# 384-well V-bottom deep-well plate

**Who needs it and why**
- Screening laboratories keep liquid samples frozen, then draw from them with pipetting robots.
- They need a single-use plate that works in the equipment they already own.

**What it must do**
- Store 0.25 ml in each of 384 wells. Allow a tenth more for swelling on freezing, under a closure that reaches 2 mm into the well.
- Bring the last liquid to the well's centre, under the pipette tip.
- Seal every well separately with film, foil or a soft mat.
- Stack when film-sealed: film untouched, and at most 0.5 mm of shift either way from centre.
- Show by eye and touch which end is column 1.

**What it must fit (ANSI/SLAS 1, 3 and 4)**
- Footprint 127.76 x 85.48 mm, within 0.25; corner radius 1.6 to 4.8.
- Base flange 2.03 to 2.79 mm high and at least 1.27 wide. Local interruptions are at most 6.85 high and at least 47.8 from each end.
- 24 x 16 wells at 4.5 mm pitch; A1 centred 12.13 and 8.99 mm from the edges, within 0.35.

**Loads**
- Robot gripper: 20 N at the middle of the long sides.
- Heat sealer: 98 N down on the top.
- Centrifuge: 3,000 g for some minutes in a flat-floored carrier, with 0.25 ml in every well.

**Environment**
- Storage at -80 °C; autoclaving empty at 121 °C for 20 minutes.
- Water, DMSO, ethanol and bleach.
- No glue, release agent or cut surface may touch the sample.

**Limits**
- Height: 34 mm at most, for the storage racks.
- Empty mass: 110 g at most.
- Volume: 300,000 a year.

**Design reasoning**

**What the brief asks of the structure**

- Volume: 0.25 ml swells to 0.275 ml. A closure 2 mm deep in a square mouth displaces about 0.026 ml more, so a well must hold at least 0.301 ml to the brim.
- Spinning is the governing load. I size for 0.3 ml per well as a reserve: (97 + 115) g x 3,000 x 9.81 = 6.2 kN. The brief's own 0.25 ml makes 5.7 kN with water and 6.0 kN with DMSO.
- The gripper and the sealer are light by comparison, but they act at particular places.

**Design decisions**

1. **Square wells, 3.65 mm at the mouth.** The 4.5 mm pitch leaves a land of 0.85 mm between mouths for sealing. A round bore of the same width, run to the full 34 mm height, holds about 0.287 ml. Even with its smaller plug volume it needs 0.296 ml, so it loses. The square well is 26.35 mm deep and holds 0.319 ml in a plate 30.2 mm high.

2. **Very little taper.** Each wall leans 0.25 degrees. At 0.5 degrees and the same depth the well would hold just under 0.300 ml, below the need. The price is polished mould pins and a full-face stripper. Corners have a 0.3 mm radius, because sharp ones draw liquid up towards the rim.

3. **A four-sided V with an even floor.** The floor slopes at 40 degrees to a 0.5 mm flat at the centre. V grooves run both ways under the block and follow this shape, leaving about 0.7 mm of material on slopes and points alike. Flat-bottomed material under the Vs would be thick between the wells and would cool slowly.

4. **The block hangs inside a skirt.** The well points could stand on the carrier floor and take the spin load directly. In a stack, however, they would then land on the film below before the plates engaged. I keep them 3.15 mm above the bench, and the load goes through ribs and skirt to the flange.

5. **A hollow border with ribs.** Filling the space between block and skirt would add about 35 g (1,500 mm² x 27 mm, less the ribs) and break the 110 g limit. Leaving only the 1.1 mm deck fails too:
   - The load is 6.2 kN over the block's 363 mm perimeter, or 17 N/mm.
   - Across the 2.3 mm gap at the long sides, less a 0.5 mm root radius at each edge, that bends the deck to about 55 MPa. Polypropylene yields at 24 to 31 MPa.

   So there are five ribs on each long side, 22.5 mm apart, and three at each end, 18 mm apart. All lie in line with well walls and continue beneath the block. They taper from 1.5 mm at the deck to about 1.0 mm at the foot, with 0.5 mm root radii.

6. **Stacking decides the skirt's slope.** A recess 1.2 mm deep inside the flange takes the deck of the plate below, with 0.25 mm of play a side. The skirt must also stand on the flange wall outside that recess. With 2 degrees of slope the deck region is 0.90 mm a side smaller than the skirt's foot. Less the play, that leaves 0.65 mm of overlap. At 0.5 degrees there would be none.

7. **The sealing rim is the highest face.** It stands 0.8 mm above the deck, so film and heater meet it first. When stacked, the points above stay 1.15 mm clear of it: 3.15 - 1.2 - 0.8. The ribs are cut back under the block to clear it as well.

8. **The flange locates on its corners.** The corners measure 127.86 x 85.58 mm for 12.7 mm each way; the sides between measure 127.66 x 85.38. A slightly bowed side then doesn't set the position in a nest.

9. **Gripper pads.** The flange rises to 6.7 mm over 21 mm at the middle of each long side. Each pad is hollow from below, with a rib at its centre that carries the squeeze to the block.

10. **Cut corners at the column 1 end.** Both skirt corners there are cut by 6.5 mm. The flange below keeps all four corners for the nest.

**Material and process**

Natural medical polypropylene survives the autoclave and the listed liquids. Polystyrene softens below 121 °C, and polycarbonate doesn't tolerate DMSO.

Wells seven times deeper than wide rule out thermoforming. Injection moulding suits 300,000 a year, and one cavity is enough: at an estimated 45 s a cycle, that is 3,750 hours. The process asks for:

- One straight pull, parted at the foot of the flange. Pins form the wells from above; the fixed half forms grooves, ribs and recess from below.
- Draft on every upright face, and ribs no thicker than the 1.5 mm skirt.
- A stripper that pushes on the whole 2,840 mm² rim, since 384 nearly straight pins grip hard.
- Four gates under the block, one per quarter, where ribs cross. They feed the walls at their thick end, about 1.07 mm against 0.85 mm at the rim, and the melt rises evenly along the pins.
- Each gate sits in a dimple 0.65 mm deep in a 3 mm boss, so its trimmed scar stays above the boss's lower face and away from the sample.

**Bought parts**

None. The laboratory buys its own film, foil or mat.

**From mould to box**

1. Mould, and strip from the pins.
2. Cool flat.
3. Trim the four gate nubs in a drill jig, mouths down, drawing off the chips.
4. Gauge footprint and flatness; inspect the rims.
5. Leak-test the wells.
6. Bag and box.

**Check against the brief**

| Target | Verdict |
|---|---|
| 0.25 ml, freezing, closure | Met: 0.319 ml against 0.301 |
| Last liquid at the centre | Shape provides it; remainder to be tested |
| Separate sealing | Closed land of about 0.85 mm round every well; seals to be tested, mat fit included |
| Film-sealed stack | Met for film that overhangs the rim by no more than 1.4 mm: 1.15 mm clear before film thickness, 0.25 mm shift either way. Wider film would touch the ribs above, so it must be trimmed or the ribs cut back further: the buyer must still say which sizes are in use |
| Column 1 end | Met: two cut corners |
| Footprint | Met as drawn: within 0.15 mm with the flange's draft, corner radius 2. Shrinkage of about 2 mm over the length must be held in moulding |
| Flange | Met as drawn: 2.55 mm high; ledge 1.57 mm wide. Only 1.28 of it is flat, so a gauge that needs a flat 1.27 leaves moulding almost no slack; for such a gauge the 0.3 mm radius at the skirt's foot must shrink |
| Interruptions | Met: 6.7 mm high, 53 mm from the ends |
| Well positions | Met as drawn: centred on the footprint at 4.5 mm pitch, which puts A1 at 12.13 and 8.99 mm. Shrinkage must leave it within 0.35 |
| Gripper, 20 N | Met at the pad's centre: about 5 MPa, against yield at 24, if only the rib within pad height carries it. Off-centre grip to be tested |
| Heat sealer, 98 N | Met: 98 / 2,840 = 0.035 MPa on the rim, and about 0.2 MPa of shear in the ribs, both far below cold yield. The heated rim is to be tested with the seals |
| 3,000 g | Not shown: rib roots are expected to yield. Rib loads and flange spread to be worked out, then tested |
| -80 °C | To be tested: polypropylene is brittle when cold, so drops matter |
| Autoclave and liquids | Material suits; flatness after autoclaving to be tested |
| Clean wetted faces | Met for glue and cut surfaces: one material, gates outside the wells. Stripping without release agent to be tested |
| Height | Met: 30.2 mm of 34 |
| Mass | Met: 97 g of 110 |
| 300,000 a year | Met on the estimated cycle: 3,750 of the year's 8,760 hours |

**Weak spots, the first two still open**

- At the 6.2 kN reserve load, sixteen ribs of about 32 mm² would average 12 MPa in shear if they shared equally. They won't, and I expect small spots at the roots to yield. Before release, each rib's share must be worked out, and ribs added in line with other well walls where the roots pass yield. Estimated sag is 0.9 mm, still to be tested. Long or warm runs want a pad under the wells.
- The skirt stands only partly on the flange wall, so the load tries to spread the flange. A slippery carrier without side walls leaves the least reserve. The flange's stress there has yet to be calculated; if it is too high, the skirt needs more slope, which widens its footing.
- Under a mat 2 mm thick, the points of the upper plate bear on the mat and only 0.35 mm of the recess engages. Such stacks are barely located.
- The plate carries no row letters or column numbers; users count from the cut corners.

design.py (build123d, millimetres) builds the pieces and their assembly, and ends with product, the parts list, where each made piece names the folder of its shop programs. Its other words: order: each copy with the way it comes from, and how far; carries: the load of its use; yearly: how many are made in a year; spec: the ratings, loads, sizes and flows of such a product.

FILE: design.py
"""384-well V-bottom deep-well plate: one moulding in natural polypropylene."""
from math import radians, tan

from build123d import *


DRAFT = 0.5  # where no other is named

# Flange: SBS plate, ANSI/SLAS 1 (footprint) and 3 (flange and its interruptions)
LENGTH, WIDTH, HEIGHT = 127.76, 85.48, 30.2
FLANGE_H, FLANGE_R = 2.55, 2
CORNER_LAND, LAND_STEP = 12.7, 0.1  # a nest bears on the corners; the footprint lies midway up their step
PAD_L, PAD_H = 21, 6.7  # gripper pads, 6.85 high at most

# Skirt and deck
SKIRT_L, SKIRT_W, SKIRT_R, SKIRT_DRAFT = 124.4, 82.2, 1.2, 2  # where it meets the flange
CUT_CORNER = 6.5  # at A1 and P1
EDGE_R, RIM_H, RIM_R = 0.25, 0.8, 0.5
WALL, ROOT_R = 1.1, 0.5  # deck, and top and ends of the pads
SKIRT_WALL = 1.5

# Wells: ANSI/SLAS 4; centred on the footprint, A1 lies 12.13 and 8.99 from its edges
COLUMNS, ROWS, PITCH = 24, 16, 4.5
WELL, DEPTH = 3.65, 26.35
WELL_R, WELL_DRAFT, V_ANGLE = 0.3, 0.25, 40  # polished, stripped pins; more draft would leave under 0.3 ml
FLOOR, POINT_FLAT, TIP_FLAT = 0.7, 0.5, 1  # the point of the V is blunt inside and outside

# Ribs, in line with the well walls: the block hangs on them, and they run on under it
SIDE_RIBS, SIDE_RIB_PITCH = 5, 5 * PITCH
END_RIBS, END_RIB_PITCH = 3, 4 * PITCH
RIB = 1.5  # at the deck

# Gates: one under each quarter of the block, on a boss where two ribs cross; a dimple keeps its scar below the face
GATES = [(i * SIDE_RIB_PITCH, j * END_RIB_PITCH) for i in (-1, 1) for j in (-1, 1)]
GATE_BOSS, DIMPLE_D, DIMPLE_H = 3, 2.2, 0.65

# Stacking recess: takes the deck of a like plate, on which the rib ends land; the skirt stands on its wall
RECESS_H, STACK_PLAY, LEDGE_R = 1.2, 0.25, 0.3
RIM_ROOM, RIB_SLANT, ARCH_R = 2.2, 30, 1.5  # the ribs clear that plate's rim

DECK_Z = HEIGHT - RIM_H
CEILING_Z = DECK_Z - WALL
POINT_Z = HEIGHT - DEPTH
TIP_Z = POINT_Z - FLOOR
BLOCK_L = (COLUMNS + 1) * PITCH - WELL
BLOCK_W = (ROWS + 1) * PITCH - WELL
BASE_L, BASE_W = LENGTH + LAND_STEP, WIDTH + LAND_STEP
SIDE_L, SIDE_W = LENGTH - LAND_STEP, WIDTH - LAND_STEP


def rise(run, angle):
    return run * tan(radians(angle))


def drafted(plan, start, end, angle):
    """A prism that narrows from its plan at the height start to the height end."""
    with BuildPart() as prism:
        with BuildSketch(Plane.XY.offset(start)):
            add(plan)
        extrude(amount=end - start)
        draft(prism.faces().filter_by(Plane.XY, reverse=True), Plane.XY.offset(start), angle if end > start else -angle)
    return prism.part


def skirt_plan(inset=0):
    """The skirt's outline at the top of the flange, with sharp corners."""
    with BuildSketch() as plan:
        Rectangle(SKIRT_L, SKIRT_W)
        chamfer(plan.vertices().group_by(Axis.X)[0], CUT_CORNER)
        if inset:
            offset(amount=-inset, kind=Kind.INTERSECTION)
    return plan.sketch


def outer_body():
    """Skirt, flange, pads and rim, before they are cored out."""
    with BuildSketch() as footprint:
        RectangleRounded(BASE_L, BASE_W, FLANGE_R)
        Rectangle(BASE_L - 2 * CORNER_LAND, BASE_W, mode=Mode.SUBTRACT)
        Rectangle(BASE_L, BASE_W - 2 * CORNER_LAND, mode=Mode.SUBTRACT)
        RectangleRounded(SIDE_L, SIDE_W, FLANGE_R)
    flange = drafted(footprint.sketch, 0, FLANGE_H, DRAFT)
    skirt = drafted(skirt_plan(), FLANGE_H, DECK_Z, SKIRT_DRAFT)
    with BuildPart() as body:
        add(skirt)
        fillet(body.edges().group_by(Axis.Z)[1], SKIRT_R)
        fillet(body.edges().group_by(Axis.Z)[-1], EDGE_R)
        add(flange)
        ledge = body.faces().filter_by(Plane.XY).sort_by(Axis.Z)[1]
        fillet(ledge.inner_wires()[0].edges(), LEDGE_R)
        with BuildSketch():
            Rectangle(PAD_L, SIDE_W)
        extrude(amount=PAD_H, taper=DRAFT)
        with BuildSketch(Plane.XY.offset(DECK_Z)):
            RectangleRounded(BLOCK_L, BLOCK_W, RIM_R)
        extrude(amount=RIM_H, taper=DRAFT)
    return body.part


def well():
    """One well: a tapered square bore on a four-sided V; the corner radius runs on down its valleys."""
    shaft = drafted(Rectangle(WELL, WELL), HEIGHT, TIP_Z, WELL_DRAFT)
    funnel = drafted(Rectangle(POINT_FLAT, POINT_FLAT), POINT_Z, HEIGHT, V_ANGLE - 90)
    shaft, funnel = (fillet(solid.edges().group_by(Axis.Z)[1], WELL_R) for solid in (shaft, funnel))
    with BuildPart() as bore:
        add(shaft)
        add(funnel, mode=Mode.INTERSECT)
    return bore.part


def ribs():
    """Webs from skirt to skirt, down to the stacking recess."""
    side_rib = drafted(Rectangle(RIB, WIDTH), CEILING_Z, RECESS_H, DRAFT)
    end_rib = drafted(Rectangle(LENGTH, RIB), CEILING_Z, RECESS_H, DRAFT)
    with BuildPart() as webs:
        with GridLocations(SIDE_RIB_PITCH, 0, SIDE_RIBS, 1):
            add(side_rib)
        with GridLocations(0, END_RIB_PITCH, 1, END_RIBS):
            add(end_rib)
    return webs.part


def bays():
    """The gap between block and skirt, which the ribs divide; all roots are rounded."""
    inside = drafted(skirt_plan(SKIRT_WALL - rise(FLANGE_H - RECESS_H, SKIRT_DRAFT)), RECESS_H, CEILING_Z, SKIRT_DRAFT)
    block = drafted(Rectangle(BLOCK_L, BLOCK_W), DECK_Z, RECESS_H, DRAFT)
    webs = ribs()
    with BuildPart() as gap:
        add(inside)
        add([block, webs], mode=Mode.SUBTRACT)
        fillet(gap.edges().filter_by_position(Axis.Z, FLANGE_H, HEIGHT), ROOT_R)
    return gap.part


def under_floors():
    """The room under the wells: V grooves both ways leave an even floor under each."""
    half = (PITCH - TIP_FLAT) / 2
    with BuildPart() as room:
        for plane, count, along, across in ((Plane.XZ, COLUMNS, BLOCK_L, BLOCK_W), (Plane.YZ, ROWS, BLOCK_W, BLOCK_L)):
            last, end = count * PITCH / 2 - half, along / 2 + RIM_ROOM
            eave = TIP_Z + rise(end - last, V_ANGLE)
            with BuildSketch(plane):
                Polygon((-end, RECESS_H), (end, RECESS_H), (end, eave), (last, TIP_Z), (-last, TIP_Z), (-end, eave), align=None)
                with GridLocations(PITCH, 0, count - 1, 1):
                    Polygon((-half, TIP_Z), (half, TIP_Z), (0, TIP_Z + rise(half, V_ANGLE)), align=None)
            extrude(amount=across / 2 + ROOT_R, both=True)
    return room.part


def hollow():
    """The room under the plate: stacking recess, pad pockets, grooves and bays."""
    arch = drafted(Rectangle(BLOCK_L + 2 * RIM_ROOM, BLOCK_W + 2 * RIM_ROOM), RECESS_H, TIP_Z, RIB_SLANT)
    webs = ribs() - fillet(arch.edges().group_by(Axis.Z)[-1], ARCH_R)
    boss = drafted(Circle(GATE_BOSS / 2), TIP_Z + GATE_BOSS, TIP_Z, DRAFT)
    grooves, gap = under_floors(), bays()
    narrower = 2 * (rise(DECK_Z - RECESS_H - FLANGE_H, SKIRT_DRAFT) - STACK_PLAY)
    with BuildPart() as room:
        with BuildSketch():
            RectangleRounded(SKIRT_L - narrower, SKIRT_W - narrower, SKIRT_R)
        extrude(amount=RECESS_H, taper=DRAFT)
        fillet(room.edges().group_by(Axis.Z)[-1], LEDGE_R)
        with BuildSketch():
            Rectangle(PAD_L - 2 * WALL, SKIRT_W - narrower)
            Rectangle(PAD_L, BLOCK_W + RIM_ROOM, mode=Mode.SUBTRACT)
        extrude(amount=PAD_H - WALL, taper=DRAFT)
        add(grooves)
        add(webs, mode=Mode.SUBTRACT)
        with Locations(*GATES):
            add(boss, mode=Mode.SUBTRACT)
        add(gap)
    return room.part


def wells():
    bore = well()
    return [place * bore for place in GridLocations(PITCH, PITCH, COLUMNS, ROWS)]


def make_plate():
    body, room, bores = outer_body(), hollow(), wells()
    with BuildPart() as plate:
        add(body)
        add(room, mode=Mode.SUBTRACT)
        add(bores, mode=Mode.SUBTRACT)
        with Locations(Plane.XY.offset(TIP_Z)), Locations(*GATES):
            Cone(DIMPLE_D / 2, 0, DIMPLE_H, align=(Align.CENTER, Align.CENTER, Align.MIN), mode=Mode.SUBTRACT)
    return plate.part


if __name__ == "__main__":
    plate = make_plate()
    assembly = Compound(children=[
        Location((0, 0, 0)) * plate,  # Plate-1
    ])

GRAMS, WELL_ML, RCF = 97, 0.3, 3000  # RCF: full, standing on its flange in a flat carrier
WEIGHT = GRAMS * 9.81 / 1000  # N, empty
SPIN_LOAD = (GRAMS + COLUMNS * ROWS * WELL_ML) * RCF * 9.81 / 1000
ON_SIDE = [0, -SKIRT_W / 2 + rise(HEIGHT / 2 - FLANGE_H, SKIRT_DRAFT), HEIGHT / 2]
ON_PAD = [0, -SIDE_W / 2, (FLANGE_H + PAD_H) / 2]
ON_RIM = [0, 0, HEIGHT]
RIM_CORNER = [-COLUMNS * PITCH / 2, -ROWS * PITCH / 2, HEIGHT]

product = {
    "name": "384-well V-bottom deep-well plate",
    "yearly": 300000,
    "pieces": {"Plate": {"folder": "plate", "material": "PP medical", "finish": "translucent white plastic"}},
    "order": [{"put": ["Plate-1"]}],
    "carries": [{"on": ["Plate-1"], "newtons": 98}],  # a heat sealer on the rims
    "spec": {
        "size": [BASE_L, BASE_W, HEIGHT],
        "grams": GRAMS,
        "mates": [["Plate-1", "SBS plate"], ["Plate-1", "wells 384"]],
        "wetted": ["Plate-1"],
        "meets": ["water", "ethanol", "DMSO", "bleach", "autoclave"],
        "range_c": [-80, 121],
        "rcf": RCF,
        "loads": [
            {"on": "Plate-1", "newtons": 20, "way": [0, 1, 0], "at": ON_PAD},  # a gripper's jaw
            {"on": "Plate-1", "newtons": SPIN_LOAD, "way": [0, 0, -1]},  # for minutes, spread over all wells
        ],
        "acts": [
            {"act": "lift", "mate": "bench", "from": 0, "to": 35, "grip": "Plate-1", "at": ON_SIDE,
             "by": ["weight"], "curve": [[0, 0], [0.2, WEIGHT], [35, WEIGHT]], "source": "worked"},
            {"act": "plate grip", "mate": "plate gripper", "from": 0, "to": 0.05, "grip": "Plate-1", "at": ON_PAD,
             "by": ["stiffness of the ribbed pads"], "curve": [[0, 0], [0.05, 15]], "source": "estimated"},
            {"act": "plate in nest", "mate": "SBS nest", "from": 0, "to": 5, "grip": "Plate-1", "at": ON_SIDE,
             "by": ["friction of the nest's spring on the flange"], "source": "estimated",
             "curve": [[0, -WEIGHT], [2.5, -WEIGHT], [3.5, 4], [4, 1], [4.9, 1], [5, 8]]},
            {"act": "plate from nest", "mate": "SBS nest", "from": 5, "to": 0, "grip": "Plate-1", "at": ON_SIDE,
             "by": ["friction of the nest's spring on the flange"], "source": "estimated",
             "curve": [[5, 0], [4.9, 3.5], [4, 3], [2.5, WEIGHT], [0, WEIGHT]]},
            # One hand holds the plate; the other works the film, which is sold apart
            {"act": "press film on rims", "mate": "sealing film", "from": 0, "to": 0.1, "at": ON_RIM,
             "hold": "Plate-1", "by": ["adhesive"], "curve": [[0, 0], [0.1, 30]], "source": "estimated"},
            {"act": "seal peel", "mate": "sealing film", "from": 0, "to": 120, "at": RIM_CORNER,
             "hold": "Plate-1", "by": ["adhesive"], "source": "estimated",
             "curve": [[0, 0], [5, 12], [15, 8], [110, 8], [120, 0]]},
        ],
    },
}
